Our customers' operators lift machined parts by hand between pallets and benches, and are being hurt by it. We want to sell a free-standing overhead rail gantry with a balancing hoist, a control handle at the load and an air gripper.

1. Volume is 200 sets a year. It is a middle-priced product.
2. The hoist is rated at 80 kg below the handle, gripper included. The heaviest part weighs 64 kg.
3. Parts have dry, flat, parallel faces 155 to 170 mm apart. The grip must hold at least 2.5 times their weight.
4. The lifting point must cover 2.4 x 3.0 m. The gripping line must reach from 50 mm above the floor to 1.3 m.
5. Everything stands within 4.5 x 4.5 m under pipework at 3.7 m. Bridge and hoist stay above 2.0 m, clear of heads.
6. The installation weighs no more than 1000 kg, for our customers' floors.
7. Full load rises at 0.45 m/s or faster and follows the operator's hand.
8. One person moves the full load sideways, with no more than 40 N to keep it rolling.
9. A fully loaded run into an end stop at 0.5 m/s does no damage and moves the frame by less than 10 mm.
10. Loss of air or power must not drop the part. A stop button is within reach of the hand on the load.
11. The site gives 220 V single phase, fused at 10 A, and air at 6 bar through 8 mm tube.
12. It works indoors on a concrete slab, which may take M16 anchors. Nothing may be fixed to the building.

# The design

## What the load really is

The part weighs 64 kg, the gripper comes out at 17.6 kg and the handle at about 4 kg. The rope therefore carries 85.6 kg, or 840 N. With 30 kg of hoist and trolley, the bridge carries 116 kg (1134 N). With 35 kg of bridge and trucks, the operator pushes 151 kg.

Three cases size the structure:

- **Trolley at one end of the bridge:** one runway takes about 1.3 kN.
- **End stop at 0.5 m/s:** 0.5 x 151 x 0.5² = 19 J.
- **Snagged load:** the drive is limited to 176 N m at the drum. On a 60 mm radius that is 2.9 kN in the rope.

## Choices that shape the machine

| Question | Chosen | Rejected, and why |
|---|---|---|
| Sideways motion | Pushed by hand | Travel motors: 151 kg at a rolling coefficient of 0.02 needs only 30 N |
| Lift | Servo motor and rope drum | Direct air cylinder: a 1.45 m stroke needs a body at least that long, whose end would hang at 1.2 m, below the bench height wanted |
| Bridge on its trucks | Spherical pivots, one floating | Rigid joint: 1 mm of guide play over a 170 mm wheelbase jams once one end leads by 1/170 x 2800 = 16 mm |
| Runway support | Three hangers | Two hangers 3.8 m apart: sag under the bridge grows from 1.6 to 4.8 mm |
| Drive electronics | In the hoist | Cabinet on a column: motor and encoder leads would flex in both festoons, where one mains cable now runs |

## Rails that stay level

Runways and bridge share one aluminium extrusion, 80 x 120 mm, with the wheels running inside it. Its second moment of area is about 4.4 x 10⁶ mm⁴.

- **Bridge, 2800 mm span:** FL³/48EI = 1.7 mm, at about 12 MPa, or 34 MPa in a snag.
- **Runway, 2650 mm longest span:** 1.6 mm between its hangers; the steel beam above adds its own sag.

The trucks' 56 mm nylon wheels turn on ball bearings, and small guide bearings run in the rail's slot. A cross pin lands on the flanges after a 5 mm drop if a wheel is lost.

The right pivot floats 7 mm each way. That takes up errors of gauge and lets the bridge run 4° skew. Longer stops at the festoon ends hold the trucks off the parked cable carriers. After that, 3354 mm of bridge travel and 2698 mm of trolley travel remain.

## A frame that takes the bump

Each stop carries a 40 mm rubber buffer. If it takes 19 J in half its length, its peak force is 2 x 19 / 0.02 = 1.9 kN at an even spring rate, and higher as rubber stiffens. With the load beside one runway, that side's two columns take 950 N each. It reaches them through the headers, at their tops, 3.12 m above the base plates.

A 120 x 120 x 6 mm tube (I = 5.6 x 10⁶ mm⁴) then bends 8.1 mm, at 32 MPa. Headers are H 150 and long beams H 100, both welded from flats. They hang the runways clear between the columns, and the frame's top is at 3300 mm.

## Drum, motor and brake on one axis

The rope is 5 mm stainless on a 120 mm pitch diameter, a ratio of 24. The planetary reducer reaches into the drum, which keeps the hoist to about 500 mm long.

| At the drum | Needed | Available |
|---|---|---|
| Torque | 840 N x 0.06 m = 50 N m | 2.4 x 35 x 0.94 = 79 N m |
| Speed | 0.45 m/s | 3000/35 rpm x π x 0.12 m = 0.54 m/s |
| Brake | 50 N m | 4 x 35 = 140 N m |

Lifting 1450 mm takes 3.8 turns. Eleven turns of groove leave almost four turns on the drum at the lowest point. One bearing supports each end of the drum, with 1 mm of float, so the reducer alone locates it axially.

The rope leaves 60 mm to one side of the trolley's middle. One axle therefore carries about 860 N and the other 270 N. I accept this, since it is 430 N on a wheel. A snag briefly raises it to 1.3 kN, which is to be tested on the nylon.

## A handle that feels the hand but not the load

The load runs from the rope through a spindle, thrust bearing, swivel cup, cell housing, lid, load cell and rod to the gripper. The grip slides 3 mm each way on a separate core tube, between two springs preloaded to 12 N. A Hall probe reads it. The hand's force passes from the core tube to the cell housing, so it bypasses the load cell. A pin through the rod catches the load if the cell breaks.

## Jaws that hold three times the weight

Each jaw is pulled in by a 63 mm cylinder. Its annulus gives π/4 x (63² - 16²) x 0.6 = 1750 N, or 1575 N after 10% friction. With a friction of 0.6 on urethane, two pads hold 2 x 0.6 x 1575 = 1890 N, three times 628 N.

The pads sit 195 mm below the cylinder. That couple loads each jaw's two carriages, 62 mm apart, with 1575 x 195/62 = 5.0 kN each. The 44 mm side offset adds 1.1 kN. They are rated at 11.4 kN. The arm tube sees about 35 MPa below its gusset.

## Materials and processes at 200 sets a year

| Family | Material | Process and what it asks |
|---|---|---|
| Columns, girders | S235 | Sawn and welded; girders drilled after straightening |
| Base plates, lugs, brackets | S235 | Laser-cut or sawn; flat outlines, at most one bend |
| Truck plates | S355 | Laser-cut; pivot seat bored, axle holes reamed |
| Rails | 6063-T6 | Extruded; screw ports in the section |
| Hoist frame | 6061-T6 | Milled or laser-cut; dowel holes reamed with the plates clamped together |
| Drum | S355 | Turned from thick tube |
| Load-path pieces in the handle | 42CrMo4, C45, 6061-T6 | Turned |
| Hoist covers | ABS V0 | Moulded; draft, and a 2.5 mm wall nearly everywhere |
| Handle head | PA12 | Powder-printed; 600 pieces a year in three shapes don't justify moulds |
| Gripper | S355, S235 | Welded; rail groove milled afterwards |

Motor, reducer, drive, slip ring, load cell, profile rail, cylinders, valves and bearings are bought.

## Getting power and air to the jaws

Mains and air enter at one column. The mains cable hangs from nine carriers, and the air hose coils along wires beside the rails. Two coils drop to a slip ring above the handle, which carries 24 V, signals and air, but no mains.

## Assembly and service

1. Anchor and level the columns; bolt on headers and beams.
2. Load the runways with trucks and carriers, close their ends and hang them.
3. Load the bridge and pin it to the trucks.
4. Fit the finished hoist on two M16 bolts, then handle and gripper.

The covers slide off over the wired tray, so the rope is changed without undoing the electrics. The rope guide is closed around the rope, so it is replaced together with it.

## Check against the brief

| Need | Verdict |
|---|---|
| 1. Middle price | Not costed; to be done for 200 sets before release, against a price that the buyer has yet to name |
| 2. 80 kg with gripper, 64 kg part | Missed by 2%: together they weigh 81.6 kg. The drive has torque for it; the rating does not. The gripper must come down to 80 - 64 = 16 kg, through a lighter frame and arms, whose strength and stiffness have to be worked out again |
| 3. Width; grip of 2.5 | Width met, pads close from 190 to 140 mm. Grip works out at 3.0 at 6 bar, but at 4.5 bar it would be only 2.3. The pressure switches therefore close at 5.6 bar and open at 5.3, each within 0.1, and at 5.2 bar the grip is still 1890 x 5.2/6 / 628 = 2.6. Friction to be tested: it must be at least 0.6 x 2.5/2.6 = 0.58. On weaker air the hoist won't lift, and a part that already hangs is held by the check valves alone, as in an outage |
| 4. Area and height | Met: 2.70 x 3.35 m; gripping line from 38 to 1488 mm |
| 5. Room | Met: about 4.04 x 3.85 m with the hoist at the runway's end, 3.3 m high; hoist's lowest plug at 2.27 m |
| 6. 1000 kg | Met by estimate: about 900 kg, with 740 in steelwork and 80 in rails |
| 7. 0.45 m/s, follows the hand | Speed met, 0.54 m/s; feel to be tested |
| 8. 40 N | To be tested; 30 N estimated for rolling alone. The pull of hose coils and cables has to be added, and softer coils chosen if it passes 10 N |
| 9. End stop | To be tested; the columns alone give 8.1 mm, and anchors and joints add to it. If these and the stiffening rubber, once worked out, bring it to 10 mm, the buffers must be longer |
| 10. No drop; stop button | Button met: it is 272 + 282 = 554 mm above the gripping line. The brake holds the rope. Check valves lock the jaws, but leakage limits how long, so a long outage is missed: the part must be supported. Each cylinder needs a rod lock that closes by spring when air fails or the jaw valves centre, as they do without power or at a stop. Whether it fits the 57 mm between the cylinders' web and a closed jaw's lug has to be checked and the grip it keeps tested, and its weight counts in the gripper's 16 kg |
| 11. Supplies | Voltage and air met. 850 W is 3.9 A at a power factor of 1, but the drive's rectifier draws more, and the drive peaks at 17 A. The mains current has to be worked out from its data, its current limit set to suit the 10 A fuse, and the fuse tested |
| 12. Free-standing | Met: four M16 anchors per column. A bump pulls about 950 x 3.12 / 0.3 / 2 = 4.9 kN on an anchor; whether the slab is thick and strong enough for that must be asked of the buyer |

One more weak spot: a snag at 2.9 kN is 1.5 times the load cell's rated 200 kg. The cell may need replacing afterwards, and the catch pin stands behind it. The drive's limit, still 176 N m in the model, must therefore come down to 200 x 9.81 x 0.06 = 118 N m before release.

The two changes that the table asks for, the lighter gripper and the rod locks, are not yet in the model below, and there is no release without them.

design.py (build123d, millimetres) builds the pieces and their assembly, and ends with product, the parts list, where each made piece names the folder of its shop programs. Its other words: bodies: what moves as one, the first standing still; joins: how the copies of a body hold; joints: a tree, each at 0 in the pose drawn; stops: copies that meet at the end of a range; loops: pins that close a linkage; couples: gears, screws, belts and cables; followers: pushed along until they touch; springs: their two ends; cables: drawn only; order: each copy with the way it comes from, and how far; show: about six seconds of the product at work; stands: false if it is held, hung or bolted down; mounted: what a wall, door or bench holds; carries: the load of its use; yearly: how many are made in a year; spec: the ratings, loads, sizes and flows of such a product; drives: what moves each axis; tools: tool points with their payload; tolerances: datums, sizes and fits that matter, by piece. Part 1 of 5:

FILE: design.py
"""Servo balancing hoist, 80 kg, with inline handle and air gripper, on a free-standing aluminium rail gantry."""

import functools
import math
from collections import namedtuple

from build123d import *


X, Y, Z = Vector(1, 0, 0), Vector(0, 1, 0), Vector(0, 0, 1)
SIDES = (-1, 1)
PITCH = {3: 0.5, 4: 0.7, 5: 0.8, 6: 1, 8: 1.25, 10: 1.5, 12: 1.75, 16: 2}  # ISO 261 coarse
CLEAR = {3: 3.4, 4: 4.5, 5: 5.5, 6: 6.6, 8: 9, 10: 11, 12: 13.5, 16: 17.5}  # ISO 273 medium
PIN_FIT = 5.98  # holds an ISO 2338 pin of 6
EDGE = 0.5  # lead-in on turned pieces, whose profiles read: first z, then (diameter, up to z) for each step

Bore = namedtuple("Bore", "at along d depth kind blind pitch sink")


def bores(kind, d, depth, along, places, blind=False, pitch=None, sink=0):
    """Like holes that are drilled, reamed or tapped from their mouths at places."""
    return [Bore(Vector(p), along, d, depth, kind, blind, pitch or PITCH.get(d), sink) for p in places]


def corners(x, y, z=0):
    return [(i * x, j * y, z) for j in SIDES for i in SIDES]


def ring(radius, count, z=0, first=0):
    turns = [math.radians(first + 360 * k / count) for k in range(count)]
    return [(radius * math.cos(a), radius * math.sin(a), z) for a in turns]


def mirrored(half):
    """A whole outline from its right half, given from the bottom up."""
    return [*half, *[(-x, y) for x, y in half[::-1]]]


# ---------------------------------------------------------------- Pose
BRIDGE_Y, HOIST_X, TOOL_Z = 490, -214, 1030

# ---------------------------------------------------------------- Steelwork
SPAN = 3500
BAY = 3500
COLUMN, COLUMN_WALL, COLUMN_R = 120, 6, 12
BASE, BASE_T, BASE_DRAIN = 350, 20, 30
ANCHORS, ANCHOR_HOLE = corners(150, 150, BASE_T), 20  # M16 anchors on a 300 square
BASE_HOLES, LEVELLING_L = bores("tap", 12, BASE_T, -Z, corners(100, 100, BASE_T)), 35
GUSSET_OUTLINE, GUSSET_T = [(0, 0), (80, 0), (80, 10), (10, 240), (0, 240)], 10
CAP_PLATE, CAP_PLATE_T, CAP_BOLTS = 250, 15, corners(85, 45)
HEADER_Z, HEADER_L = 3150, 3720
HEADER, HEADER_FLANGE, HEADER_WEB = 150, 10, 7  # H 150 x 150, welded from flats
BEAM, BEAM_FLANGE, BEAM_WEB = 100, 8, 6  # H 100 x 100, welded from flats
BEAM_BOLTS = corners(28, 45)
BEAM_Z = HEADER_Z - BEAM
COLUMN_L = HEADER_Z - CAP_PLATE_T - BASE_T
GAUGE, RUNWAY_Z = 2800, 2850
RUNWAY_L = 4000
HEADER_HOLES = [
    *bores("drill", CLEAR[16], HEADER_FLANGE, Z, [(s * SPAN / 2 + x, y, 0) for s in SIDES for x, y, _ in CAP_BOLTS]),
    *bores("drill", CLEAR[12], HEADER_FLANGE, Z, [(s * GAUGE / 2 + x, y, 0) for s in SIDES for x, y, _ in BEAM_BOLTS])]
BEAM_HOLES = bores("drill", CLEAR[12], BEAM_FLANGE, -Z, [(s * BAY / 2 + y, x, BEAM_FLANGE) for s in SIDES for x, y, _ in BEAM_BOLTS])
SUPPLY_EARS, EARTH_Z, ISOLATOR_Z, REGULATOR_Z, CLIPS_Z, CLIP_T, CLIP_LANE = 36, 1220, 1350, 1600, (1900, 2300, 2700), 12, 14  # on the back of a column
COLUMN_HOLES = [
    *bores("tap", 6, COLUMN_WALL, -Y, [(s * SUPPLY_EARS, COLUMN / 2, z - BASE_T) for z in (ISOLATOR_Z, REGULATOR_Z) for s in SIDES]),
    *bores("tap", 6, COLUMN_WALL, -Y, [(0, COLUMN / 2, z - BASE_T) for z in CLIPS_Z]), *bores("tap", 4, COLUMN_WALL, -Y, [(0, COLUMN / 2, EARTH_Z - BASE_T)])]

# ---------------------------------------------------------------- Rails and hangers
BRIDGE_L, BRIDGE_Z = 3300, 2670
RAIL_W, RAIL_H, RAIL_SKIN, RAIL_R = 80, 120, 2.5, 1
TRACK, TRACK_SLOT, CHAMBER_W, CHAMBER_TOP = 10, 20, 56, 66.8
TOP_SLOT, TOP_LIP, TOP_ROOM, TOP_DEPTH = 18, 7, 40, 27
SIDE_SLOT, SIDE_SLOT_Z, SIDE_ROOM, SIDE_DEPTH = 8.2, 13, 14.5, 9.2  # takes slot 8 nuts
RAIL_WEB = 3
SCREW_PORTS, SCREW_PORT = [(-21, 5), (21, 5), (-25.4, 106), (25.4, 106)], 4.2
END_PLATE_T = 3
BUFFER_IN, BUFFER_BORE = 22, 14  # the through bolt that holds each stop
BUFFER_SLEEVE = (11, BUFFER_BORE, RAIL_W + 1)  # bore, outside and length
BUFFER_D, BUFFER_L, BUFFER_STUD, BUFFER_Z = 30, 40, 20, 48  # takes the loaded bridge at 0.5 m/s, 19 J, in half its length
RAIL_STOP_L, RAIL_STOP_T, RAIL_STOP_LOW, RAIL_STOP_TOP, STOP_ARM_LOW, STOP_SCREWS_Z = 58, 15, 12, 64, 36, (20, 56)
HANGERS_Y = (1900, -750, -1900)
CHANNEL_L, CHANNEL_W, CHANNEL_H, CHANNEL_T = 200, 50, 25, 5
CLAW_W, CLAW_T, CLAW_HEEL, CLAW_HEEL_W, CLAW_BOLT, CLAW_WASHER_T = 50, 12, 88, 8, 64, 10
HANGER_PLATE, HANGER_PLATE_T = 70, 8
HANGER_DROP = BEAM_Z - RUNWAY_Z - RAIL_H
HANGER_SPACER = (0, (50, HANGER_DROP - CHANNEL_H - HANGER_PLATE_T))  # the bolt is tightened through it, so side loads don't bend its thread
HANGER_SPACER_BORE = (0, (13, HANGER_SPACER[1][1]))
SLOT_BAR_W, SLOT_BAR_T, HANGER_BAR_L, LUG_BAR_L = 38, 12, 70, 130
CHANNEL_HOLES = bores("drill", CLEAR[12], CHANNEL_T, Z, [(x, 0, 0) for x in (-CLAW_BOLT, 0, CLAW_BOLT)])
CLAW_HOLES = bores("drill", CLEAR[12], CLAW_T, Z, [(0, CLAW_HEEL - CLAW_BOLT, 0)])
HANGER_BAR_HOLES = bores("tap", 12, SLOT_BAR_T, Z, [(0, 0, 0)])

# ---------------------------------------------------------------- Trucks
WHEEL_D, WHEEL_BASE = 56, 170
AXLE_Z = TRACK + WHEEL_D / 2
TRUCK_T, TRUCK_NOSE, TRUCK_CHIN = 10, 120, -14
TRUCK_OUTLINE = mirrored([(62, -50), (74, TRUCK_CHIN), (110, TRUCK_CHIN), (TRUCK_NOSE, 14), (TRUCK_NOSE, 62)])
PIN_Z, PIN_X, PIN_HOLE = -28, 45, 16.5  # for M16 bolts
BEARING_IN, BEARING_OUT = 15, 23  # the faces of a wheel's 6001 bearing
AXLE_D = 12.01
AXLE = (-26, (AXLE_D, -BEARING_OUT - 1.1), (11.5, -BEARING_OUT), (AXLE_D, -BEARING_IN), (17, -TRUCK_T / 2), (15.04, BEARING_IN),
        (AXLE_D, BEARING_OUT), (11.5, BEARING_OUT + 1.1), (AXLE_D, 26))  # DIN 471 grooves
WHEEL, WHEEL_SEAT = (12, (WHEEL_D, 26.5)), 27.92
WHEEL_BORE = (12, (24, BEARING_IN), (WHEEL_SEAT, BEARING_OUT), (29.4, BEARING_OUT + 1.3), (WHEEL_SEAT, WHEEL[-1][1]))  # DIN 472 groove
ROLLER_W, ROLLER_WINDOW, ROLLER_PIN_L = 6, (24, TRACK), 35  # a 626 bearing runs in the rail's slot
ROLLER_SPACER = (TRACK - ROLLER_W) / 2  # one on each side of its inner ring
STRIKER, STRIKER_T = (36, 32), 5
STRIKER_HOLES = bores("drill", CLEAR[4], STRIKER_T, -Z, [(0, z, STRIKER_T) for z in (41, 53)], sink=9)
STRIKER_TAPS = [h for s in SIDES for h in bores("tap", 4, 10, -s * X, [(s * TRUCK_NOSE, hole.at.Y, TRUCK_T / 2) for hole in STRIKER_HOLES], blind=True)]
# Each end of the bridge hangs on a GE 16 spherical plain bearing, so it may run skew. The right one also slides on its pin, and takes up errors of gauge.
PIVOT_D, PIVOT_OD, PIVOT_W, PIVOT_BALL, PIVOT_SEAT, FLOAT = 16, 30, 14, 25, 29.98, 7
PIVOT_SPACER_D = 35  # wider than the bearing's seat, so the left truck cannot walk off its outer ring
FORK_HALF = PIVOT_W / 2 + FLOAT
SKEW = math.degrees(math.acos(GAUGE / (GAUGE + FLOAT)))
TRUCK_HOLES = [
    *bores("ream", 15, TRUCK_T, Z, [(s * WHEEL_BASE / 2, AXLE_Z, 0) for s in SIDES]),
    *bores("drill", PIN_HOLE, TRUCK_T, Z, [(x, PIN_Z, 0) for x in (-PIN_X, PIN_X)])]
DROP_PIN_HOLE = bores("ream", 9.97, TRUCK_T, Z, [(0, TRACK + 10, 0)])
ROLLER_PIN_HOLES = bores("ream", PIN_FIT, 36, Y, [(s * WHEEL_BASE / 2, TRUCK_CHIN, TRUCK_T / 2) for s in SIDES], blind=True)
LUG_FOOT, LUG_T, LUG_BOLT, LUG_L = 50, 6, 36, 130
LUG_GAP, TRUCK_LEAD_IN = TRUCK_T / 2 + 0.5, 2  # the hoist's fork takes the thickest plate of EN 10029
BRIDGE_LUG_L, BRIDGE_LUG_H, BRIDGE_LUG_BOLT = 50, 50, 42
BRIDGE_LUG_HOLES = [
    *bores("drill", CLEAR[12], LUG_T, Z, [(0, BRIDGE_LUG_BOLT - FORK_HALF, 0)]),
    *bores("drill", PIVOT_D + 0.1, LUG_T, Y, [(0, 0, RUNWAY_Z + PIN_Z - BRIDGE_Z - RAIL_H)])]
LUG_BAR_HOLES = bores("tap", 12, SLOT_BAR_T, Z, [(s * BRIDGE_LUG_BOLT, 0, 0) for s in SIDES])

# ---------------------------------------------------------------- Festoons
CARRIER_L, CARRIER_EYE, CARRIER_TOP, CARRIER_WHEEL = 44, -26, 28, 24
RUNWAY_SHARES, BRIDGE_SHARES = (0.03, 0.08, 0.16, 0.38, 0.68), (0.01, 0.06, 0.17, 0.68)  # each carrier's part of the travel
BRACKET_T, BRACKET_R, BRACKET_FOOT, BRACKET_ARM, BRACKET_LOW, BRACKET_HIGH = 4, 4, 75, 95, -13, 35
WIRE_OUT, WIRE_UP, HOSE_OUT = 80, 22, 45
HOSE_R, SIGNAL_COIL_R, AIR_COIL_R = 36, 32, 17
BRACKET_BOLTS = bores("drill", CLEAR[8], BRACKET_T, -Z, [(x, 0, BRACKET_T) for x in (32, 60)])
BRACKET_EYES = [*bores("drill", CLEAR[8], BRACKET_T, X, [(0, WIRE_UP, WIRE_OUT)]), *bores("drill", 12, BRACKET_T, X, [(0, 0, HOSE_OUT)])]
RUNWAY_FREE, BRIDGE_FREE = (length / 2 - RAIL_STOP_L for length in (RUNWAY_L, BRIDGE_L))
# An arm carries the buffer out over the parked carriers, so that a truck stops short of them; both runways have it
RUNWAY_ARM, BRIDGE_ARM = (len(parked) * CARRIER_L - BUFFER_L / 2 for parked in (RUNWAY_SHARES, BRIDGE_SHARES))
STOPPED = TRUCK_NOSE + STRIKER_T + BUFFER_L
BRIDGE_RANGE = [STOPPED - RUNWAY_FREE - BRIDGE_Y, RUNWAY_FREE - RUNWAY_ARM - STOPPED - BRIDGE_Y]
TROLLEY_RANGE = [BRIDGE_ARM + STOPPED - BRIDGE_FREE - HOIST_X, BRIDGE_FREE - STOPPED - HOIST_X]

# ---------------------------------------------------------------- Hoist covers; the origin is on the drum's axis, in the rope's plane
DRUM_Z = 2450
COVER_WALL, COVER_R, COVER_SLANT, COVER_PLAY = 2.5, 8, 60, 0.3
SEAM_Y, LIP_Y = 135, 151
# Eight-sided sections: y, half width, top, bottom, half width of the top, half width of the bottom.
SHELL_ROWS = [(-SEAM_Y, 131, 136, -159, 90, 80), (-95, 136, 140, -161, 95, 100), (0, 138, 142, -163, 96, 101)]
CAP_ROWS = [(-250, 90, 72, -100, 84, 72), (-215, 118, 130, -118, 82, 74), (-SEAM_Y, 129, 134, -157, 88, 78)]
SHELL_WINDOW = mirrored([(46, -136), (46, -102), (82, -102), (82, -64), (110, -64), (110, 58), (82, 58), (82, 116)])  # passes over the wired tray
ROOF_NOTCH, FLOOR_NOTCH = (182, 34), (164, 80)
VENT_W, VENT_Z, VENTS_X = 4, (-146, -108), [s * x for s in SIDES for x in range(16, 65, 8)]
CAP_SCREW_Y = -143

# ---------------------------------------------------------------- Hoist drive
ROPE_D, DRUM_R, GROOVE_PITCH, GROOVE_TURNS, GROOVE_TIP, GROOVE_DEPTH = 5, 60, 6, 11, 2, 1.5
RATIO, MOTOR_RPM, MOTOR_NM, GEAR_YIELD, REDUCER_PEAK = 35, 3000, 2.4, 0.94, 176
LIFT_RANGE = [-740, 710]  # two cams of the limit switch end it; the final cam opens 5 higher, 30 before the signal coil closes up
ROPE_PER_DEGREE = math.radians(DRUM_R)
DRUM_FRONT, DRUM_REAR, DRUM_INSIDE = -36, 55, 94
GROOVE_ROOT = 2 * DRUM_R - ROPE_D
GROOVE_END = DRUM_FRONT + GROOVE_TURNS * GROOVE_PITCH
DRUM = (DRUM_FRONT, (GROOVE_ROOT + 2 * GROOVE_DEPTH, GROOVE_END), (GROOVE_ROOT - 1, GROOVE_END + 10), (130, DRUM_REAR))
BEARING_FLOAT = 1  # beside the sliding ring of each drum bearing, so the reducer alone locates the drum
DRUM_SEAT = DRUM_REAR - 10 - BEARING_FLOAT
DRUM_BORE = (DRUM_FRONT, (DRUM_INSIDE, DRUM_SEAT), (99.985, DRUM_REAR))  # M7 seat of a 6816 bearing, whose inner ring slides onto the reducer
HUB_FRONT, COVER_FACE, HUB_REAR, COVER_D = -70, -46, -32, 136
DRUM_COVER = (HUB_FRONT, (33, HUB_FRONT + 2), (44, COVER_FACE), (COVER_D, DRUM_FRONT), (DRUM_INSIDE - 0.06, HUB_REAR))
DRUM_COVER_BORE = (HUB_FRONT, (25, HUB_REAR))
KEY_W, KEY_H, KEY_L, KEY_SEAT, KEYWAY_TOP = 8, 7, 32, 8.5, 15.8  # DIN 6885 on a 25 shaft
NOTCH_R, NOTCH_W, NOTCH_ARC = 67, 20, 32  # where the rope passes the cover's rim
DRUM_SCREW_R = 52
DRUM_HOLES = bores("tap", 5, 12, Z, ring(DRUM_SCREW_R, 6, DRUM_FRONT, 30), blind=True)
CLAMP_L, CLAMP_T, CLAMP_IN, CLAMP_OUT, CLAMP_GROOVE = 30, 8, 41, 67, 4.6
CLAMP_ANGLE = 60  # from the notch
CLAMP_HOLES = bores("drill", CLEAR[6], CLAMP_T, Z, [(48, s * 8, 0) for s in SIDES])
DRUM_COVER_HOLES = bores("drill", CLEAR[5], DRUM_FRONT - COVER_FACE, Z, ring(DRUM_SCREW_R, 6, COVER_FACE, 30))
DRUM_COVER_TAPS = bores("tap", 6, HUB_REAR - COVER_FACE, Z, [h.at.rotate(Axis.Z, CLAMP_ANGLE) + Z * COVER_FACE for h in CLAMP_HOLES])
PLATE_T, PLATE_IN, PLATE_TOP, PLATE_LOW = 15, 73, 98, -148
PLATE_OUT = PLATE_IN + PLATE_T
PLATE_OUTLINE = mirrored([(78, PLATE_LOW), (112, -88), (112, 80), (102, PLATE_TOP)])
POWER_WAY, SIGNAL_WAY, WAY_D, AIR_WAY = (84, 42), (80, -66), 28, (-118, 64, 24)
REDUCER_PILOT, REDUCER_FLANGE, REDUCER_BOLTS = 86, 15, 47
MOTOR_Y, MOTOR_BOLT_R = PLATE_OUT + REDUCER_FLANGE, 45  # 80 flange, 70 pilot, 90 bolt circle, 19 shaft
ACCESS_AT, ACCESS_D = (0, 50, 0), 20  # lets a driver at the screws of rope clamp and drum; for a rope change, a spanner reaches the clamp from the side
END_SEAT, END_SEAT_DEPTH, END_SEAT_LIP = 52.01, 12 + BEARING_FLOAT, 46  # H7 seat of a 6205 bearing, which is tight on the shaft only
TOP_PLATE, TOP_PLATE_T = (200, 190), 12
BOTTOM_PLATE, BOTTOM_PLATE_T = (170, 186), 8
HOIST_TOP, HOIST_LOW = PLATE_TOP + TOP_PLATE_T, PLATE_LOW - BOTTOM_PLATE_T
TOP_SCREWS_X, TOP_DOWELS_X, BOTTOM_SCREWS_X = (-72, 0, 72), (-36, 36), (-55, 55)
HOIST_LUG_H = 100
INLET_X, SOCKET_X, RESISTOR_X, RESISTOR_EARS = -79, -14, 58, 56
STANDOFFS, STANDOFF_L = [(-92, 72), (92, 72), (-62, -115), (62, -115)], 60
TRAY_STANDOFFS, TRAY_Y = [(-99, 22), (99, 22), (-62, -88), (62, -88)], PLATE_OUT + STANDOFF_L
KEEPER_X, KEEPER_HALF = -77.5, 33
KEEPER_ROD = (-PLATE_IN, (12, -KEEPER_HALF - 1.1), (11.5, -KEEPER_HALF), (12, KEEPER_HALF), (11.5, KEEPER_HALF + 1.1), (12, PLATE_IN))  # DIN 471 grooves
KEEPER_ROD_HOLES = [h for s in SIDES for h in bores("tap", 6, 13, -s * Z, [(0, 0, s * PLATE_IN)], blind=True)]
KEEPER, KEEPER_BORE = (0.2 - KEEPER_HALF, (28, KEEPER_HALF - 0.2)), (0.2 - KEEPER_HALF, (12.3, KEEPER_HALF - 0.2))
ROPE_GUIDE, ROPE_GUIDE_T, ROPE_SLOT, ROPE_MOUTH_R = (56, 42), 12, (20, 6), 6  # the slot keeps the fleet angle under 2 degrees
ROPE_WAY = (32, 20)  # the guide may wear by 6 before the rope meets the bottom plate
ROPE_GUIDE_HOLES = bores("drill", CLEAR[4], ROPE_GUIDE_T, Z, [(0, s * 22, 0) for s in SIDES])
LIMIT_CASE, LIMIT_EARS, LIMIT_BELL = (50, 50, 54), 34, 14  # a geared cam switch on the end of the drum's shaft
SHAFT_END = HUB_FRONT - 19
FINGER_D, LEVER_T, LEVER_DROP, LEVER_ARM, LEVER_W, LEVER_EYE, LEVER_EYE_D = 12, 5, 42, 104, 26, 38, 15.3
LEVER_AT = Vector(-DRUM_R + (ROPE_D + FINGER_D) / 2, -82)
SLACK_RANGE = [-4, 10]
FINGER, WEIGHT, WEIGHT_X = (0, (FINGER_D, 85)), (0, (20, 25)), 85  # 2.5 N on the rope: the bare handle holds the lever within 4 degrees
FINGER_HOLES = bores("tap", 5, 13, Z, [(0, 0, 0)], blind=True)
LEVER_HOLES = [*bores("ream", 8.05, LEVER_T, Z, [(0, 0, 0)]), *bores("drill", CLEAR[5], LEVER_T, -Z, [(0, -LEVER_DROP, LEVER_T), (WEIGHT_X, 0, LEVER_T)], sink=11.2)]
HOSE_ARM_T, HOSE_ARM_Z, HOSE_ARM_SCREWS, UNION_X = 4, 158, (-50, -20), -158
HOSE_ARM_HOLES = bores("drill", CLEAR[6], HOSE_ARM_T, Z, [(x, 0, 0) for x in HOSE_ARM_SCREWS])

# ---------------------------------------------------------------- Hoist electrics
TRAY_T, TRAY_PLAY, TRAY_NOTCH_X, TRAY_EAR = 6, 3, 88, 18
DRIVE_AT, SUPPLY_AT, FILTER_AT, CONTACTOR_AT, FAN_AT = Vector(0, 20), Vector(0, 68), Vector(-81, -17), Vector(56, -18), Vector(0, -99)
EARTH_AT, FRAME_EARTH_AT = Vector(-46, -82), Vector(-80, -82)
DRIVE_FEET, SUPPLY_FEET, FAN_FEET = corners(60, 86), corners(37, 31), corners(25, 25)
SUPPLY_THREADS = bores("tap", 3, 5, Z, SUPPLY_FEET)
EARS, EAR_T = [(0, -35, 0), (0, 35, 0)], 5  # of filter and contactor
BOARD_T = 1.6
CONTROL_BOARD, CONTROL_AT, CONTROL_FEET, CONTROL_LIFT = (100, 70), Vector(0, -97), corners(45, 30), 10
CONTROL_PLUGS = {"supply": (-33, 27), "contactor": (-21, 27), "brake": (-9, 27), "fan": (3, 27), "handle": (24, 27),
                 "slack": (-30, -27), "limits": (-11, -27), "drive": (22, -27)}

PLATE_HOLES = [
    *bores("tap", 8, 21, -Y, [(x, PLATE_TOP, PLATE_T / 2) for x in TOP_SCREWS_X], blind=True),
    *bores("ream", 6, 12, -Y, [(x, PLATE_TOP, PLATE_T / 2) for x in TOP_DOWELS_X], blind=True),
    *bores("tap", 6, 14, Y, [(x, PLATE_LOW, PLATE_T / 2) for x in BOTTOM_SCREWS_X], blind=True),
    *bores("tap", 6, PLATE_T, Z, STANDOFFS)]
TIE_HOLES = bores("drill", CLEAR[6], PLATE_T, Z, [(KEEPER_X, 0)])
SLACK_SWITCH_AT = LEVER_AT + Vector(LEVER_ARM - 9, 4)
LEVER_STOP_AT = LEVER_AT + Vector(LEVER_EYE, 0).rotate(Axis.Z, -sum(SLACK_RANGE) / 2)
BEARING_PLATE_HOLES = [
    *PLATE_HOLES, *TIE_HOLES, *bores("tap", 6, PLATE_T, Z, [LEVER_AT]), *bores("ream", PIN_FIT, PLATE_T, Z, [LEVER_STOP_AT]),
    *bores("tap", 12, PLATE_T, Z, [SLACK_SWITCH_AT], pitch=1), *bores("tap", 6, PLATE_T, Z, TRAY_STANDOFFS),
    *bores("tap", 4, PLATE_T, Z, [FRAME_EARTH_AT, *[(0, s * LIMIT_EARS) for s in SIDES]])]
MOTOR_PLATE_HOLES = [
    *PLATE_HOLES, *TIE_HOLES, *bores("tap", 6, PLATE_T, Z, corners(REDUCER_BOLTS, REDUCER_BOLTS)),
    *bores("tap", 3, 8, Z, [CONTROL_AT + p for p in CONTROL_FEET], blind=True)]
PLATES_Y = [s * (PLATE_IN + PLATE_T / 2) for s in SIDES]
TOP_SCREW_HOLES = bores("drill", CLEAR[8], TOP_PLATE_T, -Z, [(x, y, TOP_PLATE_T) for y in PLATES_Y for x in TOP_SCREWS_X])
TOP_DOWEL_HOLES = bores("ream", PIN_FIT, TOP_PLATE_T, -Z, [(x, y, TOP_PLATE_T) for y in PLATES_Y for x in TOP_DOWELS_X])
TOP_PLATE_HOLES = [
    *TOP_SCREW_HOLES, *TOP_DOWEL_HOLES, *bores("drill", CLEAR[10], TOP_PLATE_T, -Z, corners(PIN_X, LUG_BOLT, TOP_PLATE_T)),
    *bores("tap", 16, TOP_PLATE_T, -Z, [(INLET_X, 0, TOP_PLATE_T)], pitch=1.5)]
BOTTOM_SCREW_HOLES = bores("drill", CLEAR[6], BOTTOM_PLATE_T, Z, [(x, y, 0) for y in PLATES_Y for x in BOTTOM_SCREWS_X], sink=13.4)
BOTTOM_PLATE_HOLES = [
    *BOTTOM_SCREW_HOLES, *bores("tap", 4, BOTTOM_PLATE_T, Z, [h.at - X * DRUM_R for h in ROPE_GUIDE_HOLES]),
    *bores("tap", 16, BOTTOM_PLATE_T, Z, [(SOCKET_X, 0, 0)], pitch=1.5),
    *bores("tap", 4, BOTTOM_PLATE_T, Z, [(RESISTOR_X, s * RESISTOR_EARS, 0) for s in SIDES])]
HOIST_LUG_HOLES = [
    *bores("drill", CLEAR[10], LUG_T, Z, [(s * PIN_X, LUG_BOLT - LUG_GAP, 0) for s in SIDES]),
    *bores("drill", PIN_HOLE, LUG_T, Y, [(s * PIN_X, 0, BRIDGE_Z + PIN_Z - DRUM_Z - HOIST_TOP) for s in SIDES]),
    *bores("tap", 6, LUG_T, Y, [(x, 0, HOSE_ARM_Z - HOIST_TOP) for x in HOSE_ARM_SCREWS])]
TRAY_TAPS = bores("tap", 4, TRAY_T, Z, [*[DRIVE_AT + p for p in DRIVE_FEET], *[FAN_AT + p for p in FAN_FEET], *[at + p for at in (FILTER_AT, CONTACTOR_AT) for p in EARS], EARTH_AT])
TRAY_HOLES = bores("drill", CLEAR[3], TRAY_T, Z, [SUPPLY_AT + p for p in SUPPLY_FEET])

# ---------------------------------------------------------------- Handle; z = 0 is the top of the gripper's frame
HEAD_LOW, BAND_LOW, BAND_TOP, HEAD_TOP, HEAD_WALL = 195, 214, 258, 300, 2.5
SWIVEL_D, SWIVEL_TOP, SLIP_RING_Z = 76, 375, 315
CORE_D, CORE_R, CORE_BORE, CORE_TOP, CORE_FLOOR, CORE_Z = 48, 20, 30, 286, 234, 224
CELL_D, CELL_Z, CELL_TOP, CATCH_Z, CUP_Z, THRUST_Z, THRUST_TOP = 18, 252, 284, 241, 289, 296, 305
CELL_LEAD_Z = (CELL_Z + CELL_TOP) / 2
# The cup turns on a 51103 bearing that lies on the spindle's solid head, so no nut carries the load
SPINDLE_TOP, SPINDLE_FLATS, SPINDLE_FLATS_H, ROPE_STUD_IN = SWIVEL_TOP + 8, 14, 7, 15
SPINDLE = (CUP_Z + 2.5, (CORE_BORE - 1, THRUST_Z), (16.96, THRUST_TOP - 2), (15.97, SPINDLE_TOP))
SPINDLE_THREAD = bores("tap", 10, ROPE_STUD_IN + 3, -Z, [(0, 0, SPINDLE_TOP)], blind=True)
SWIVEL_CUP = (CUP_Z, (CORE_D, HEAD_TOP), (SWIVEL_D, SLIP_RING_Z))
SWIVEL_CUP_BORE = (CUP_Z, (CORE_BORE, THRUST_TOP), (18, SLIP_RING_Z))  # seats of the bearing and of a 16 x 18 bush
# The lid shuts the cup from below and carries the load cell; cup and cell housing clamp it at any angle
SWIVEL_LID = (CELL_TOP - 12, (10, CELL_TOP - 3), (7.7, CELL_TOP), (CORE_BORE - 0.1, CORE_TOP), (35, CUP_Z), (CORE_BORE - 0.1, CUP_Z + 2))
LID_HOLES = bores("drill", CLEAR[4], SLIP_RING_Z - CUP_Z, -Z, ring(CORE_R, 4, SLIP_RING_Z, 30), sink=9)
SLIP_RING_HOLES = bores("drill", CLEAR[3], SLIP_RING_Z - HEAD_TOP, -Z, ring(30, 3, SLIP_RING_Z, 60))
AIR_OUTLET, AIR_OUTLET_D, LEAD_OUTLET, LEAD_SLOT = (-23, 19), 10, (30, 0), (21, 8)  # the slot passes an 8-way plug
SWIVEL_CUP_HOLES = [*LID_HOLES, *SLIP_RING_HOLES, *bores("drill", AIR_OUTLET_D, SLIP_RING_Z - HEAD_TOP, -Z, [(*AIR_OUTLET, SLIP_RING_Z)])]
CELL_HOUSING, CELL_HOUSING_BORE = (CORE_Z, (CORE_D, CORE_TOP)), (CORE_FLOOR, (CORE_BORE, CORE_TOP))
CELL_HOUSING_THREAD = bores("tap", 24, CORE_FLOOR - CORE_Z, Z, [(0, 0, CORE_Z)], pitch=1.5)
CELL_HOUSING_HOLES = [
    *bores("tap", 4, 8, -Z, ring(CORE_R, 4, CORE_TOP, 30), blind=True), *bores("ream", PIN_FIT, CORE_D, X, [(-CORE_D / 2, 0, CATCH_Z)]),
    *bores("drill", 12, 11, Y, [(0, -CORE_D / 2, CELL_LEAD_Z)])]  # passes the cell's plug; its lead comes round the cell to it
GRIP_LOW, GRIP_TOP, GRIP_TRAVEL = 66, 170, 3
SPRING_WIRE, SPRING_D, SPRING_FITTED, SPRING_FREE, SPRING_ROOM = 2, 30, 17, 22, 32
SEAT_LOW, SEAT_TOP = GRIP_LOW - GRIP_TRAVEL, GRIP_TOP + GRIP_TRAVEL
# Each spring presses a washer on a shoulder of the core tube with 12 N, and the grip has to lift one of them to leave the middle
CENTRING_WASHER = (25.2, SPRING_ROOM - 0.4, 1)
SHOULDER_LOW, SHOULDER_TOP = SEAT_LOW + SPRING_FITTED + CENTRING_WASHER[2], SEAT_TOP - SPRING_FITTED - CENTRING_WASHER[2]
CORE_TUBE = (56, (25, SEAT_LOW - 3.3), (23.9, SEAT_LOW - 2), (25, SHOULDER_LOW), (28, SHOULDER_TOP), (25, CORE_Z), (21.7, CORE_Z + 3), (24, CORE_FLOOR))  # DIN 471 groove
ROD_BUSH_L = 15  # a 16 x 18 bush keeps the tool's side loads off the load cell
CORE_TUBE_BORE = (CORE_TUBE[0], (18, CORE_TUBE[0] + ROD_BUSH_L), (17, CORE_FLOOR))
GRIP_FLANGE, MAGNET_L = 10, 7  # the magnet is longer than the widest gap over it, so it cannot leave
REFLECTOR = (-6, (3, 0), (4.8, 2))  # its head lies on the lower flange; the hand on the waist breaks the beam to it
GRIP = (GRIP_LOW, (CORE_D, GRIP_LOW + GRIP_FLANGE), (35, GRIP_TOP - GRIP_FLANGE), (CORE_D - 1, GRIP_TOP))
GRIP_BORE = (GRIP_LOW, (SPRING_ROOM, SHOULDER_LOW), (28.3, SHOULDER_TOP), (SPRING_ROOM, GRIP_TOP))
*GUIDES_AT, HALL_AT, BARRIER_AT = (Vector(CORE_R, 0).rotate(Axis.Z, a) for a in (0, 180, 210, 150))
GRIP_HOLES = [
    *bores("drill", 3.3, GRIP_FLANGE, -Z, [p + Z * GRIP_TOP for p in GUIDES_AT]), *bores("drill", 4.5, GRIP_FLANGE, -Z, [BARRIER_AT + Z * GRIP_TOP]),
    *bores("drill", 2.9, GRIP_FLANGE, Z, [BARRIER_AT + Z * GRIP_LOW]), *bores("drill", 2.9, MAGNET_L, -Z, [HALL_AT + Z * GRIP_TOP], blind=True)]
HEAD_W, HEAD_FRONT_R, HEAD_CROWN, HEAD_TAPER = 96, 44, 14, 15
HEAD_BACK, HEAD_BACK_R = 62, 19
HEAD_POSTS, POST_D, POST_SEAT, POST_TOP = [(-27, -26), (27, -26), (-29, 43), (29, 43)], 9, 209, 254
STOP_Z, DISPLAY_Z, DISPLAY_CUT = 272, 237, (44, 22)
FITTING_Z, TOOL_SOCKET_AT = 274, (17, 32)
BOARD_BORE, BOARD_NOTCH, BOARD_NOTCH_AT = CORE_D + 1, 8, (20, -15)  # the tool lead passes through the notch
HANDLE_PLUGS = {"hoist": (39, 22), "stop": (12, 48), "display": (-12, 48), "load cell": (0, -39), "hall": (-38, -12), "barrier": (-39, 14), "tool": (38, -6)}
NECK_TOP = HEAD_LOW + 4  # it centres the head's base, which slides down over neck and grip to open the head
NECK, NECK_BORE = (SEAT_TOP, (CORE_D, NECK_TOP)), (SEAT_TOP, (25.1, NECK_TOP))
NECK_SCREW_Z = (SEAT_TOP + HEAD_LOW) / 2
NECK_HOLES = [
    *bores("drill", 4.1, NECK_TOP - SEAT_TOP, Z, [p + Z * SEAT_TOP for p in (HALL_AT, BARRIER_AT)]),
    *bores("ream", 2.98, 11, Z, [p + Z * SEAT_TOP for p in GUIDES_AT], blind=True), *bores("tap", 6, 12, -Y, [(0, CORE_D / 2, NECK_SCREW_Z)])]
STEM_TOP, STEM_FLANGE, STEM_PIN_Z, STEM_BOLTS = 42, 8, 22, (14, 27)
LOAD_ROD = (12, (16, STEM_TOP + 10), (13, STEM_TOP + 14), (16, CELL_Z), (7.7, CELL_Z + 3), (10, CELL_Z + 12))  # M16 tool thread
STEM_PIN_HOLE = bores("drill", 5, 30, Y, [(0, -15, STEM_PIN_Z)])
# The catch pin floats by 1. The stem's pin finds its hole within half a turn of the thread, and a lock nut then takes up the play.
LOAD_ROD_HOLES = [*bores("drill", 8, 16, X, [(-8, 0, CATCH_Z)]), *bores("drill", 6.5, 16, Y, [(0, -8, STEM_PIN_Z)])]
STEM = (0, (76, STEM_FLANGE), (30, STEM_TOP))
STEM_THREAD = bores("tap", 16, STEM_TOP, -Z, [(0, 0, STEM_TOP)])
STEM_HOLES = bores("drill", CLEAR[8], STEM_FLANGE, -Z, corners(*STEM_BOLTS, STEM_FLANGE))

# ---------------------------------------------------------------- Gripper; the right half, which is turned about z for the left
FRAME_L, FRAME_H, FRAME_T, FRAME_R, FRAME_END_T = 326, 50, 6, 10, 4
FRAME_W = 180
GUIDE_L, GUIDE_SCREWS, GUIDE_H, CARRIAGE_L, CARRIAGES_X, CARRIAGE_BOLTS = 320, range(-135, 136, 30), 24, 61.4, (66.5, 128.5), corners(13, 13)  # one size 15 profile rail for both jaws
BED_L, BED_W, BED_T, BED_GROOVE, BED_GROOVE_DEPTH = 296, 25, 6, 15.05, 2  # milled after welding; its flanks take the cylinders' side moment
BED_Z = -FRAME_T - BED_T
GUIDE_Z = BED_Z + BED_GROOVE_DEPTH
BED_TAPS = bores("tap", 4, BED_T - BED_GROOVE_DEPTH, Z, [(x, 0, GUIDE_Z) for x in GUIDE_SCREWS])
SLIDER_AT, SLIDER, SLIDER_T = (46, -30), (115, 92), 10
SLIDER_Z = GUIDE_Z - GUIDE_H - SLIDER_T
ARM_X, ARM_W, ARM_D, ARM_R, ARM_END = 143, 35, 50, 8, -308
ARM_WALL = 6
ARM_IN, ARM_OUT = ARM_X - ARM_W / 2, ARM_X + ARM_W / 2
# Bore 63 at 6 bar: with a friction of 0.6 the two pads hold three times the payload
STROKE, CYLINDER_Y, CYLINDER_Z, CYLINDER_L, CYLINDER_E, CYLINDER_BOLTS, CYLINDER_PORT, ROD_OUT = 25, 44, -87, 74, 75.5, corners(28.25, 28.25), 8.2, 8  # ISO 21287
WEB_T, WEB_LOW, WEB_NOTCH, WEB_SCREWS_Y = 15, -126, (78, 23), (-66, -48, 48, 66)
PUSH_LUG_X, PUSH_LUG_W, PUSH_LUG_T, PUSH_LUG_LOW, ARM_GUSSET_T, ARM_GUSSET_LOW = 90, 62, 8, -104, 8, -122
PUSH_SHOULDER, PUSH_HOLE, PUSH_SHIM = 10, 11.5, 1.5  # the lug floats on a shoulder screw, so the piston rod takes little side load
PUSH_ROD_X = ROD_OUT + STROKE - WEB_T / 2
PUSH_ROD = (PUSH_ROD_X - 14, (10, PUSH_ROD_X - 3), (7.7, PUSH_ROD_X), (16, PUSH_LUG_X))
PUSH_ROD_THREAD = bores("tap", 8, 15, -Z, [(0, 0, PUSH_LUG_X)], blind=True)
PUSH_ROD_HOLES = bores("drill", 5, 16, X, [(-8, 0, PUSH_ROD_X + 10)])
PAD_Z, PAD_D, PAD_T, PAD_GAP = -282, 54, 15, 190
PAD_HOLDER = (PAD_GAP / 2 + PAD_T, (PAD_D, ARM_IN - 8), (30, ARM_IN), (15.9, ARM_OUT - 0.3), (9.4, ARM_OUT + 4), (12, ARM_OUT + 22))  # the shank keeps the nut from crushing the arm
BACK_PLATE, BACK_PLATE_T = (40, 50), 5
VALVE_Z, VALVE_SIZE, VALVE_EARS = -104, (38, 50, 55), 31
SENSOR_Z, SENSOR_EARS = -168, 15
ARM_HOLES = [
    *bores("drill", 16.25, ARM_W, -X, [(ARM_W / 2, 0, PAD_Z)]), *bores("drill", 8, ARM_W, -X, [(ARM_W / 2, 0, SENSOR_Z)]),
    *bores("tap", 4, ARM_WALL, -X, [(ARM_W / 2, 0, VALVE_Z + s * VALVE_EARS) for s in SIDES]),
    *bores("tap", 3, ARM_WALL, -X, [(ARM_W / 2, 0, SENSOR_Z + s * SENSOR_EARS) for s in SIDES])]
SLIDER_HOLES = bores("drill", CLEAR[4], SLIDER_T, Z, [(at + x, y, 0) for at in CARRIAGES_X for x, y, _ in CARRIAGE_BOLTS])
WEB_HOLES = [
    *bores("drill", CLEAR[8], WEB_T, Z, [(s * CYLINDER_Y + u, CYLINDER_Z + v, 0) for s in SIDES for u, v, _ in CYLINDER_BOLTS]),
    *bores("tap", 8, 17, -Y, [(y, -FRAME_T, WEB_T / 2) for y in WEB_SCREWS_Y], blind=True)]
POST_X, POST_Y, POST_H = 141, 30, 145
POST = (0, (16, POST_H), (7.7, POST_H + 3), (10, POST_H + 18))
POST_THREAD = bores("tap", 8, 18, Z, [(0, 0, 0)], blind=True)
POST_CAP = (0, (45, 20))
POST_CAP_THREAD = bores("tap", 10, 20, Z, [(0, 0, 0)])
BOX_X, BOX_SIZE, BOX_EARS, BOX_ENTRY = 79, (52, 60, 138), 38, Vector(-15, 19)
FRAME_TAPS = [
    *bores("tap", 4, FRAME_T, Z, [(x, 0, -FRAME_T) for x in GUIDE_SCREWS]),  # tapped through the rail bed as one thread
    *bores("tap", 5, FRAME_T, -Z, corners(BOX_X, BOX_EARS))]
FRAME_HOLES = bores("drill", CLEAR[8], FRAME_T, -Z, [*corners(*STEM_BOLTS), *[(s * POST_X, POST_Y, 0) for s in SIDES], *[(0, y, 0) for y in WEB_SCREWS_Y]])


# ================================================================ Features that many pieces share
LOW = (Align.CENTER, Align.CENTER, Align.MIN)


def on(point, way=Z, x=None):
    """The place at point whose z runs along way."""
    return Location(Plane(point, x_dir=x or (Y if abs(Vector(way).X) > 0.9 else X), z_dir=way))


def block(length, width, height, at=(0, 0, 0), mode=Mode.ADD):
    with Locations(at):
        Box(length, width, height, align=LOW, mode=mode)


def boss(d, height, at=(0, 0, 0), way=Z, mode=Mode.ADD):
    with Locations(Plane(at, z_dir=way)):
        Cylinder(d / 2, height, align=LOW, mode=mode)


def pocket(d, depth, at=(0, 0, 0), way=Z):
    boss(d, depth, at, way, Mode.SUBTRACT)


def pilot(hole):
    """Diameter and depth of the drill that starts a hole."""
    if hole.kind == "tap":
        return round(hole.d - hole.pitch, 1), hole.depth + 3 * hole.pitch
    return (round(hole.d - 0.2, 1), hole.depth + 1) if hole.kind == "ream" else (hole.d, hole.depth)


def drill(holes):
    for hole in holes:
        pocket(hole.d, hole.depth, hole.at, hole.along)
        if hole.blind:
            d, depth = pilot(hole) if hole.kind == "tap" else (hole.d, hole.depth)
            pocket(d, depth, hole.at, hole.along)
            with Locations(Plane(hole.at + hole.along * depth, z_dir=hole.along)):
                Cone(d / 2, 0, 0.3 * d, align=LOW, mode=Mode.SUBTRACT)
        if hole.sink:
            with Locations(Plane(hole.at, z_dir=hole.along)):
                Cone(hole.sink / 2, 0, hole.sink / 2, align=LOW, mode=Mode.SUBTRACT)


def stepped(profile, inside=False):
    """The (radius, z) corners of a turned profile; every outer corner has its lead-in, but a groove's edges stay sharp."""
    way = -1 if inside else 1
    radii, ends = [way * d / 2 for d, _ in profile[1:]], [profile[0], *(z for _, z in profile[1:])]
    filled = [-math.inf, *(min(max(radii[:k + 1]), max(radii[k:])) for k in range(len(radii))), -math.inf]
    points = []
    for k, r in enumerate(radii):
        low, high = ends[k], ends[k + 1]
        points += [(r - EDGE, low), (r, low + EDGE)] if r - filled[k] > EDGE else [(r, low)]
        points += [(r, high - EDGE), (r - EDGE, high)] if r - filled[k + 2] > EDGE else [(r, high)]
    return [(way * r, z) for r, z in points]


def half_section(outside, inside=None):
    with BuildSketch(Plane.XZ) as section:
        for profile, mode in ((outside, Mode.ADD), (inside, Mode.SUBTRACT)):
            if profile:
                points = stepped(profile, mode == Mode.SUBTRACT)
                Polygon((0, points[0][1]), *points, (0, points[-1][1]), align=None, mode=mode)
    return section.sketch


def turned(outside, inside=None, holes=()):
    with BuildPart() as piece:
        revolve(half_section(outside, inside), Axis.Z)
        drill(holes)
    return piece.part


def flat_bar(length, width, thickness, holes=()):
    with BuildPart() as bar:
        block(length, width, thickness)
        drill(holes)
    return bar.part


def angle_bar(length, foot, height, thickness, holes):
    with BuildPart() as bar:
        with BuildSketch(Plane.YZ):
            Polygon((0, 0), (foot, 0), (foot, thickness), (thickness, thickness), (thickness, height), (0, height), align=None)
        extrude(amount=length / 2, both=True)
        drill(holes)
    return bar.part


def cut_outs(d, places):
    with Locations(*[(Vector(p).X, Vector(p).Y) for p in places]):
        Circle(d / 2, mode=Mode.SUBTRACT)


# ================================================================ Steelwork
def make_column():
    with BuildPart() as column:
        with BuildSketch():
            RectangleRounded(COLUMN, COLUMN, COLUMN_R)
            offset(amount=-COLUMN_WALL, mode=Mode.SUBTRACT)
        extrude(amount=COLUMN_L)
        drill(COLUMN_HOLES)
    return column.part


def make_base_plate():
    with BuildPart() as plate:
        with BuildSketch():
            RectangleRounded(BASE, BASE, 5)
            cut_outs(ANCHOR_HOLE, ANCHORS)
            cut_outs(BASE_DRAIN, [(0, 0)])
        extrude(amount=BASE_T)
        drill(BASE_HOLES)
    return plate.part


def make_gusset():
    with BuildPart() as gusset:
        with BuildSketch():
            Polygon(*GUSSET_OUTLINE, align=None)
        extrude(amount=GUSSET_T)
    return gusset.part


def make_cap_plate():
    with BuildPart() as plate:
        with BuildSketch():
            RectangleRounded(CAP_PLATE, CAP_PLATE, 5)
            cut_outs(CLEAR[16], CAP_BOLTS)
        extrude(amount=CAP_PLATE_T)
    return plate.part


def make_header_lower_flange():
    return flat_bar(HEADER_L, HEADER, HEADER_FLANGE, HEADER_HOLES)


def make_header_upper_flange():
    return flat_bar(HEADER_L, HEADER, HEADER_FLANGE)


def make_header_web():
    return flat_bar(HEADER_L, HEADER_WEB, HEADER - 2 * HEADER_FLANGE)


def make_beam_lower_flange():
    return flat_bar(RUNWAY_L, BEAM, BEAM_FLANGE)


def make_beam_upper_flange():
    return flat_bar(RUNWAY_L, BEAM, BEAM_FLANGE, BEAM_HOLES)


def make_beam_web():
    return flat_bar(RUNWAY_L, BEAM_WEB, BEAM - 2 * BEAM_FLANGE)


# ================================================================ Rails and hangers
@functools.cache
def rail_section():
    wall, floor = RAIL_W / 2 - RAIL_SKIN, RAIL_W / 2 - SIDE_DEPTH
    void_low, void_top = SIDE_SLOT_Z + SIDE_ROOM / 2 + RAIL_WEB, RAIL_H - TOP_DEPTH - RAIL_WEB
    middle = [(TRACK_SLOT, 0, TRACK), (CHAMBER_W, TRACK, CHAMBER_TOP), (CHAMBER_W, CHAMBER_TOP + RAIL_WEB, void_top),
              (TOP_ROOM, RAIL_H - TOP_DEPTH, RAIL_H - TOP_LIP), (TOP_SLOT, RAIL_H - TOP_LIP, RAIL_H)]
    with BuildSketch() as section:
        Rectangle(RAIL_W, RAIL_H, align=(Align.CENTER, Align.MIN))
        for width, low, high in middle:
            with Locations((0, (low + high) / 2)):
                Rectangle(width, high - low, mode=Mode.SUBTRACT)
        with Locations((0, RAIL_H / 2)):
            with GridLocations(wall + floor, 0, 2, 1):
                Rectangle(wall - floor, RAIL_H - 2 * void_low, mode=Mode.SUBTRACT)
            with GridLocations(wall + floor, RAIL_H - 2 * SIDE_SLOT_Z, 2, 2):
                Rectangle(wall - floor, SIDE_ROOM, mode=Mode.SUBTRACT)
            with GridLocations(RAIL_W - RAIL_SKIN, RAIL_H - 2 * SIDE_SLOT_Z, 2, 2):
                Rectangle(RAIL_SKIN, SIDE_SLOT, mode=Mode.SUBTRACT)
        fillet(section.vertices(), RAIL_R)
        cut_outs(SCREW_PORT, SCREW_PORTS)
    return section.sketch


def rail_holes(length):
    ports = [h for s in SIDES for h in bores("tap", 5, 15, -s * X, [(s * length / 2, y, z) for y, z in SCREW_PORTS])]
    return ports + bores("drill", BUFFER_BORE + 0.25, RAIL_W, Y, [(s * (length / 2 - BUFFER_IN), -RAIL_W / 2, AXLE_Z) for s in SIDES])


def rail(length):
    section = Plane.YZ * rail_section()
    with BuildPart() as profile:
        extrude(section, length / 2, both=True)
        drill(rail_holes(length))
    return profile.part


def make_runway():
    return rail(RUNWAY_L)


def make_bridge():
    return rail(BRIDGE_L)


def make_rail_end_plate():
    with BuildPart() as plate:
        with BuildSketch():
            RectangleRounded(RAIL_W, RAIL_H, 2, align=(Align.CENTER, Align.MIN))
            cut_outs(CLEAR[5], [*SCREW_PORTS, *[(0, z) for z in STOP_SCREWS_Z]])
        extrude(amount=END_PLATE_T)
    return plate.part


def tube(bore, outside, length):
    with BuildPart() as piece:
        Cylinder(outside / 2, length)
        Hole(bore / 2)
    return piece.part


def rail_stop_holes(arm):
    middle = RAIL_STOP_T / 2
    return [*bores("drill", BUFFER_BORE + 0.25, RAIL_STOP_T, Z, [(BUFFER_IN, AXLE_Z, 0)]), *bores("tap", 5, 15, X, [(0, z, middle) for z in STOP_SCREWS_Z], blind=True),
            *bores("tap", 8, BUFFER_STUD + 2, -X, [(RAIL_STOP_L + arm, BUFFER_Z, middle)], blind=True)]


def rail_stop(arm):
    with BuildPart() as stop:
        with BuildSketch() as outline:
            for length, low in ((RAIL_STOP_L, RAIL_STOP_LOW), (RAIL_STOP_L + arm, STOP_ARM_LOW)):
                with Locations((0, low)):
                    Rectangle(length, RAIL_STOP_TOP - low, align=Align.MIN)
            fillet(outline.vertices(), 2)
        extrude(amount=RAIL_STOP_T)
        drill(rail_stop_holes(arm))
    return stop.part


def make_end_stop():
    return rail_stop(0)


def make_runway_stop():
    return rail_stop(RUNWAY_ARM)

def make_bridge_stop():
    return rail_stop(BRIDGE_ARM)


def make_buffer_sleeve():
    return tube(*BUFFER_SLEEVE)


def make_hanger_channel():
    with BuildPart() as channel:
        block(CHANNEL_L, CHANNEL_W, CHANNEL_H)
        block(CHANNEL_L, CHANNEL_W - 2 * CHANNEL_T, CHANNEL_H, (0, 0, CHANNEL_T), Mode.SUBTRACT)
        drill(CHANNEL_HOLES)
    return channel.part


def make_hanger_claw():
    """Its heel stands on the channel, and the bolt pulls its nose down on the beam's flange."""
    with BuildPart() as claw:
        block(CHANNEL_W, CLAW_W, CLAW_T, (0, CLAW_W / 2, 0))
        block(CHANNEL_W, CLAW_HEEL_W, BEAM_FLANGE, (0, CLAW_HEEL_W / 2, CLAW_T))
        drill(CLAW_HOLES)
    return claw.part


def make_claw_washer():
    """Takes the nut's force across the channel's web to its flanges."""
    with BuildPart() as washer:
        with BuildSketch():
            RectangleRounded(CHANNEL_W, CHANNEL_W, 4)
            cut_outs(CLEAR[12], [(0, 0)])
        extrude(amount=CLAW_WASHER_T)
    return washer.part


def make_hanger_plate():
    with BuildPart() as plate:
        with BuildSketch():
            RectangleRounded(HANGER_PLATE, HANGER_PLATE, 6)
            cut_outs(CLEAR[12], [(0, 0)])
        extrude(amount=HANGER_PLATE_T)
    return plate.part


def make_hanger_spacer():
    return turned(HANGER_SPACER, HANGER_SPACER_BORE)


def make_hanger_slot_bar():
    return flat_bar(HANGER_BAR_L, SLOT_BAR_W, SLOT_BAR_T, HANGER_BAR_HOLES)


def make_wire_bracket():
    with BuildPart() as bracket:
        with BuildSketch(Plane.XZ.offset(-BRACKET_HIGH)) as section:
            Polygon((0, 0), (BRACKET_FOOT, 0), (BRACKET_FOOT, BRACKET_T), (BRACKET_T, BRACKET_T), (BRACKET_T, BRACKET_ARM), (0, BRACKET_ARM), align=None)
            fillet(section.vertices().sort_by_distance((BRACKET_T, BRACKET_T))[0], BRACKET_R)
            fillet(section.vertices().sort_by_distance((0, 0))[0], BRACKET_R + BRACKET_T)
        extrude(amount=BRACKET_HIGH - BRACKET_LOW)
        drill(BRACKET_BOLTS + BRACKET_EYES)
    return bracket.part


# ================================================================ Trucks
def make_truck_plate():
    with BuildPart() as plate:
        with BuildSketch() as outline:
            Polygon(*TRUCK_OUTLINE, align=None)
            fillet(outline.vertices(), 6)
            with Locations(*[(s * WHEEL_BASE / 2, TRACK / 2) for s in SIDES]):
                RectangleRounded(*ROLLER_WINDOW, 1, mode=Mode.SUBTRACT)
        extrude(amount=TRUCK_T)
        pocket(PIVOT_SEAT, TRUCK_T, (0, PIN_Z, 0))
        chamfer(plate.edges(Select.LAST).filter_by(GeomType.CIRCLE).sort_by(Axis.Z)[-1], EDGE)
        with BuildSketch(Plane.YZ), Locations((TRUCK_OUTLINE[0][1], TRUCK_T)):
            RegularPolygon(TRUCK_LEAD_IN, 4)
        extrude(amount=TRUCK_NOSE, both=True, mode=Mode.SUBTRACT)
        drill(TRUCK_HOLES + DROP_PIN_HOLE + ROLLER_PIN_HOLES + STRIKER_TAPS)
    return plate.part


def make_striker():
    with BuildPart() as striker:
        with BuildSketch(), Locations((0, BUFFER_Z)):
            RectangleRounded(*STRIKER, 4)
        extrude(amount=STRIKER_T)
        drill(STRIKER_HOLES)
    return striker.part


def make_axle():
    return turned(AXLE)


def make_wheel():
    return turned(WHEEL, WHEEL_BORE)


def make_bridge_lug():
    return angle_bar(BRIDGE_LUG_L, LUG_FOOT, BRIDGE_LUG_H, LUG_T, BRIDGE_LUG_HOLES)


def make_lug_slot_bar():
    return flat_bar(LUG_BAR_L, SLOT_BAR_W, SLOT_BAR_T, LUG_BAR_HOLES)


# ================================================================ Hoist covers
def octagon(y, half, top, bottom, half_top, half_bottom):
    rise = math.tan(math.radians(COVER_SLANT))
    right = [(half_bottom, bottom), (half, bottom + (half - half_bottom) * rise), (half, top - (half - half_top) * rise), (half_top, top)]
    return [Vector(x, y, z) for x, z in mirrored(right)]


def facets(near, far):
    """The eight planes between two sections, facing out: bottom first, then up the right side."""
    a, b = octagon(*near), octagon(*far)
    return [Plane(a[k], z_dir=(b[k] - a[k]).cross(a[k] - a[k - 1])) for k in range(8)]


def faceted(rows, inset, front, rear, closed=False):
    """The solid inside the facets of rows, less inset all round, from y = front to rear, with its creases rounded."""
    with BuildPart() as solid:
        with Locations((0, (front + rear) / 2, 0)):
            Box(400, rear - front, 400)
        for near, far in zip(rows, rows[1:]):
            for plane in facets(near, far):
                split(bisect_by=plane.offset(-inset), keep=Keep.BOTTOM)
        rims = (rear,) if closed else (front, rear)
        fillet([e for e in solid.edges() if all(abs(e.center().Y - y) > 0.01 for y in rims)], COVER_R - inset)
    return solid.part


def cap_screw_places():
    """On the cap's rim: two in the roof and one in each side."""
    planes = facets(*CAP_ROWS[1:])
    rays = [(4, (-45, CAP_SCREW_Y, 0), Z), (4, (45, CAP_SCREW_Y, 0), Z), (2, (0, CAP_SCREW_Y, -40), X), (6, (0, CAP_SCREW_Y, -40), X)]
    return [Plane(planes[k].intersect(Axis(start, way)), z_dir=planes[k].z_dir) for k, start, way in rays]


CAP_HOLES = [h for p in cap_screw_places() for h in bores("drill", CLEAR[3], COVER_WALL, -p.z_dir, [p.origin])]
SHELL_HOLES = [h for p in cap_screw_places() for h in bores("drill", 4, 4, -p.z_dir, [p.offset(-COVER_WALL - COVER_PLAY).origin])]  # for M3 heat-set inserts


def vent_slots(front, rear):
    """The ribs of steel that form the vents, drafted from rear to front."""
    draft = (rear - front) * math.tan(math.radians(0.6))
    with BuildPart() as slots:
        for x in VENTS_X:
            for y, more in ((front, -draft), (rear, draft)):
                with BuildSketch(Plane.XZ.offset(-y)), Locations((x, sum(VENT_Z) / 2)):
                    RectangleRounded(VENT_W + more, VENT_Z[1] - VENT_Z[0] + more, 1.2 + more / 2)
            loft(ruled=True)
    return slots.part


@functools.cache
def cap_skin():
    return faceted(CAP_ROWS, 0, CAP_ROWS[0][0], -SEAM_Y, closed=True)


@functools.cache
def cap_room():
    return faceted(CAP_ROWS, COVER_WALL, CAP_ROWS[0][0] + COVER_WALL, -SEAM_Y, closed=True)


def make_hoist_end_cap():
    with BuildPart() as cap:
        add(cap_skin())
        add(cap_room(), mode=Mode.SUBTRACT)
        add(vent_slots(CAP_ROWS[0][0], -LIP_Y), mode=Mode.SUBTRACT)
        drill(CAP_HOLES)
    return cap.part


def lofted(rows, inset):
    with BuildPart() as solid:
        for row in rows:
            with BuildSketch(Plane.XZ.offset(-max(row[0], rows[0][0] + inset))) as section:
                Polygon(*[(p.X, p.Z) for p in octagon(*row)], align=None)
                if inset:
                    offset(amount=-inset)
                fillet(section.vertices(), COVER_R + 3 - inset)
        loft(ruled=True)
    return solid.part


@functools.cache
def shell_skin():
    with BuildPart() as skin:
        add(lofted(SHELL_ROWS, 0))
        add(faceted(CAP_ROWS[1:], COVER_WALL + COVER_PLAY, -LIP_Y, -SEAM_Y))
    return skin.part


@functools.cache
def shell_room():
    """The inside of a shell, with the window in its end and the notches in its rim."""
    flange = PLATE_OUT + STANDOFF_L
    with BuildPart() as room:
        add(lofted(SHELL_ROWS, COVER_WALL))
        add(faceted(CAP_ROWS[1:], COVER_WALL + COVER_PLAY + 4, -flange, COVER_WALL - SEAM_Y))
        with BuildSketch(Plane.XZ.offset(flange)) as window:
            Polygon(*SHELL_WINDOW, align=None)
            fillet(window.vertices(), 5)
            with Locations(*STANDOFFS):
                Circle(3.5)
        extrude(amount=LIP_Y - flange)
        for (width, length), z in ((ROOF_NOTCH, SHELL_ROWS[-1][2]), (FLOOR_NOTCH, SHELL_ROWS[-1][3])):
            with BuildSketch(Plane.XY.offset(z)) as notch:
                Polygon(*mirrored([(width / 2 - 1, -length / 2), (width / 2, 0)]), align=None)
                fillet(notch.vertices().group_by(Axis.Y)[0], 3)
            extrude(amount=8, both=True)
    return room.part


def make_hoist_shell():
    with BuildPart() as shell:
        add(shell_skin())
        add(shell_room(), mode=Mode.SUBTRACT)
        drill(SHELL_HOLES)
    return shell.part
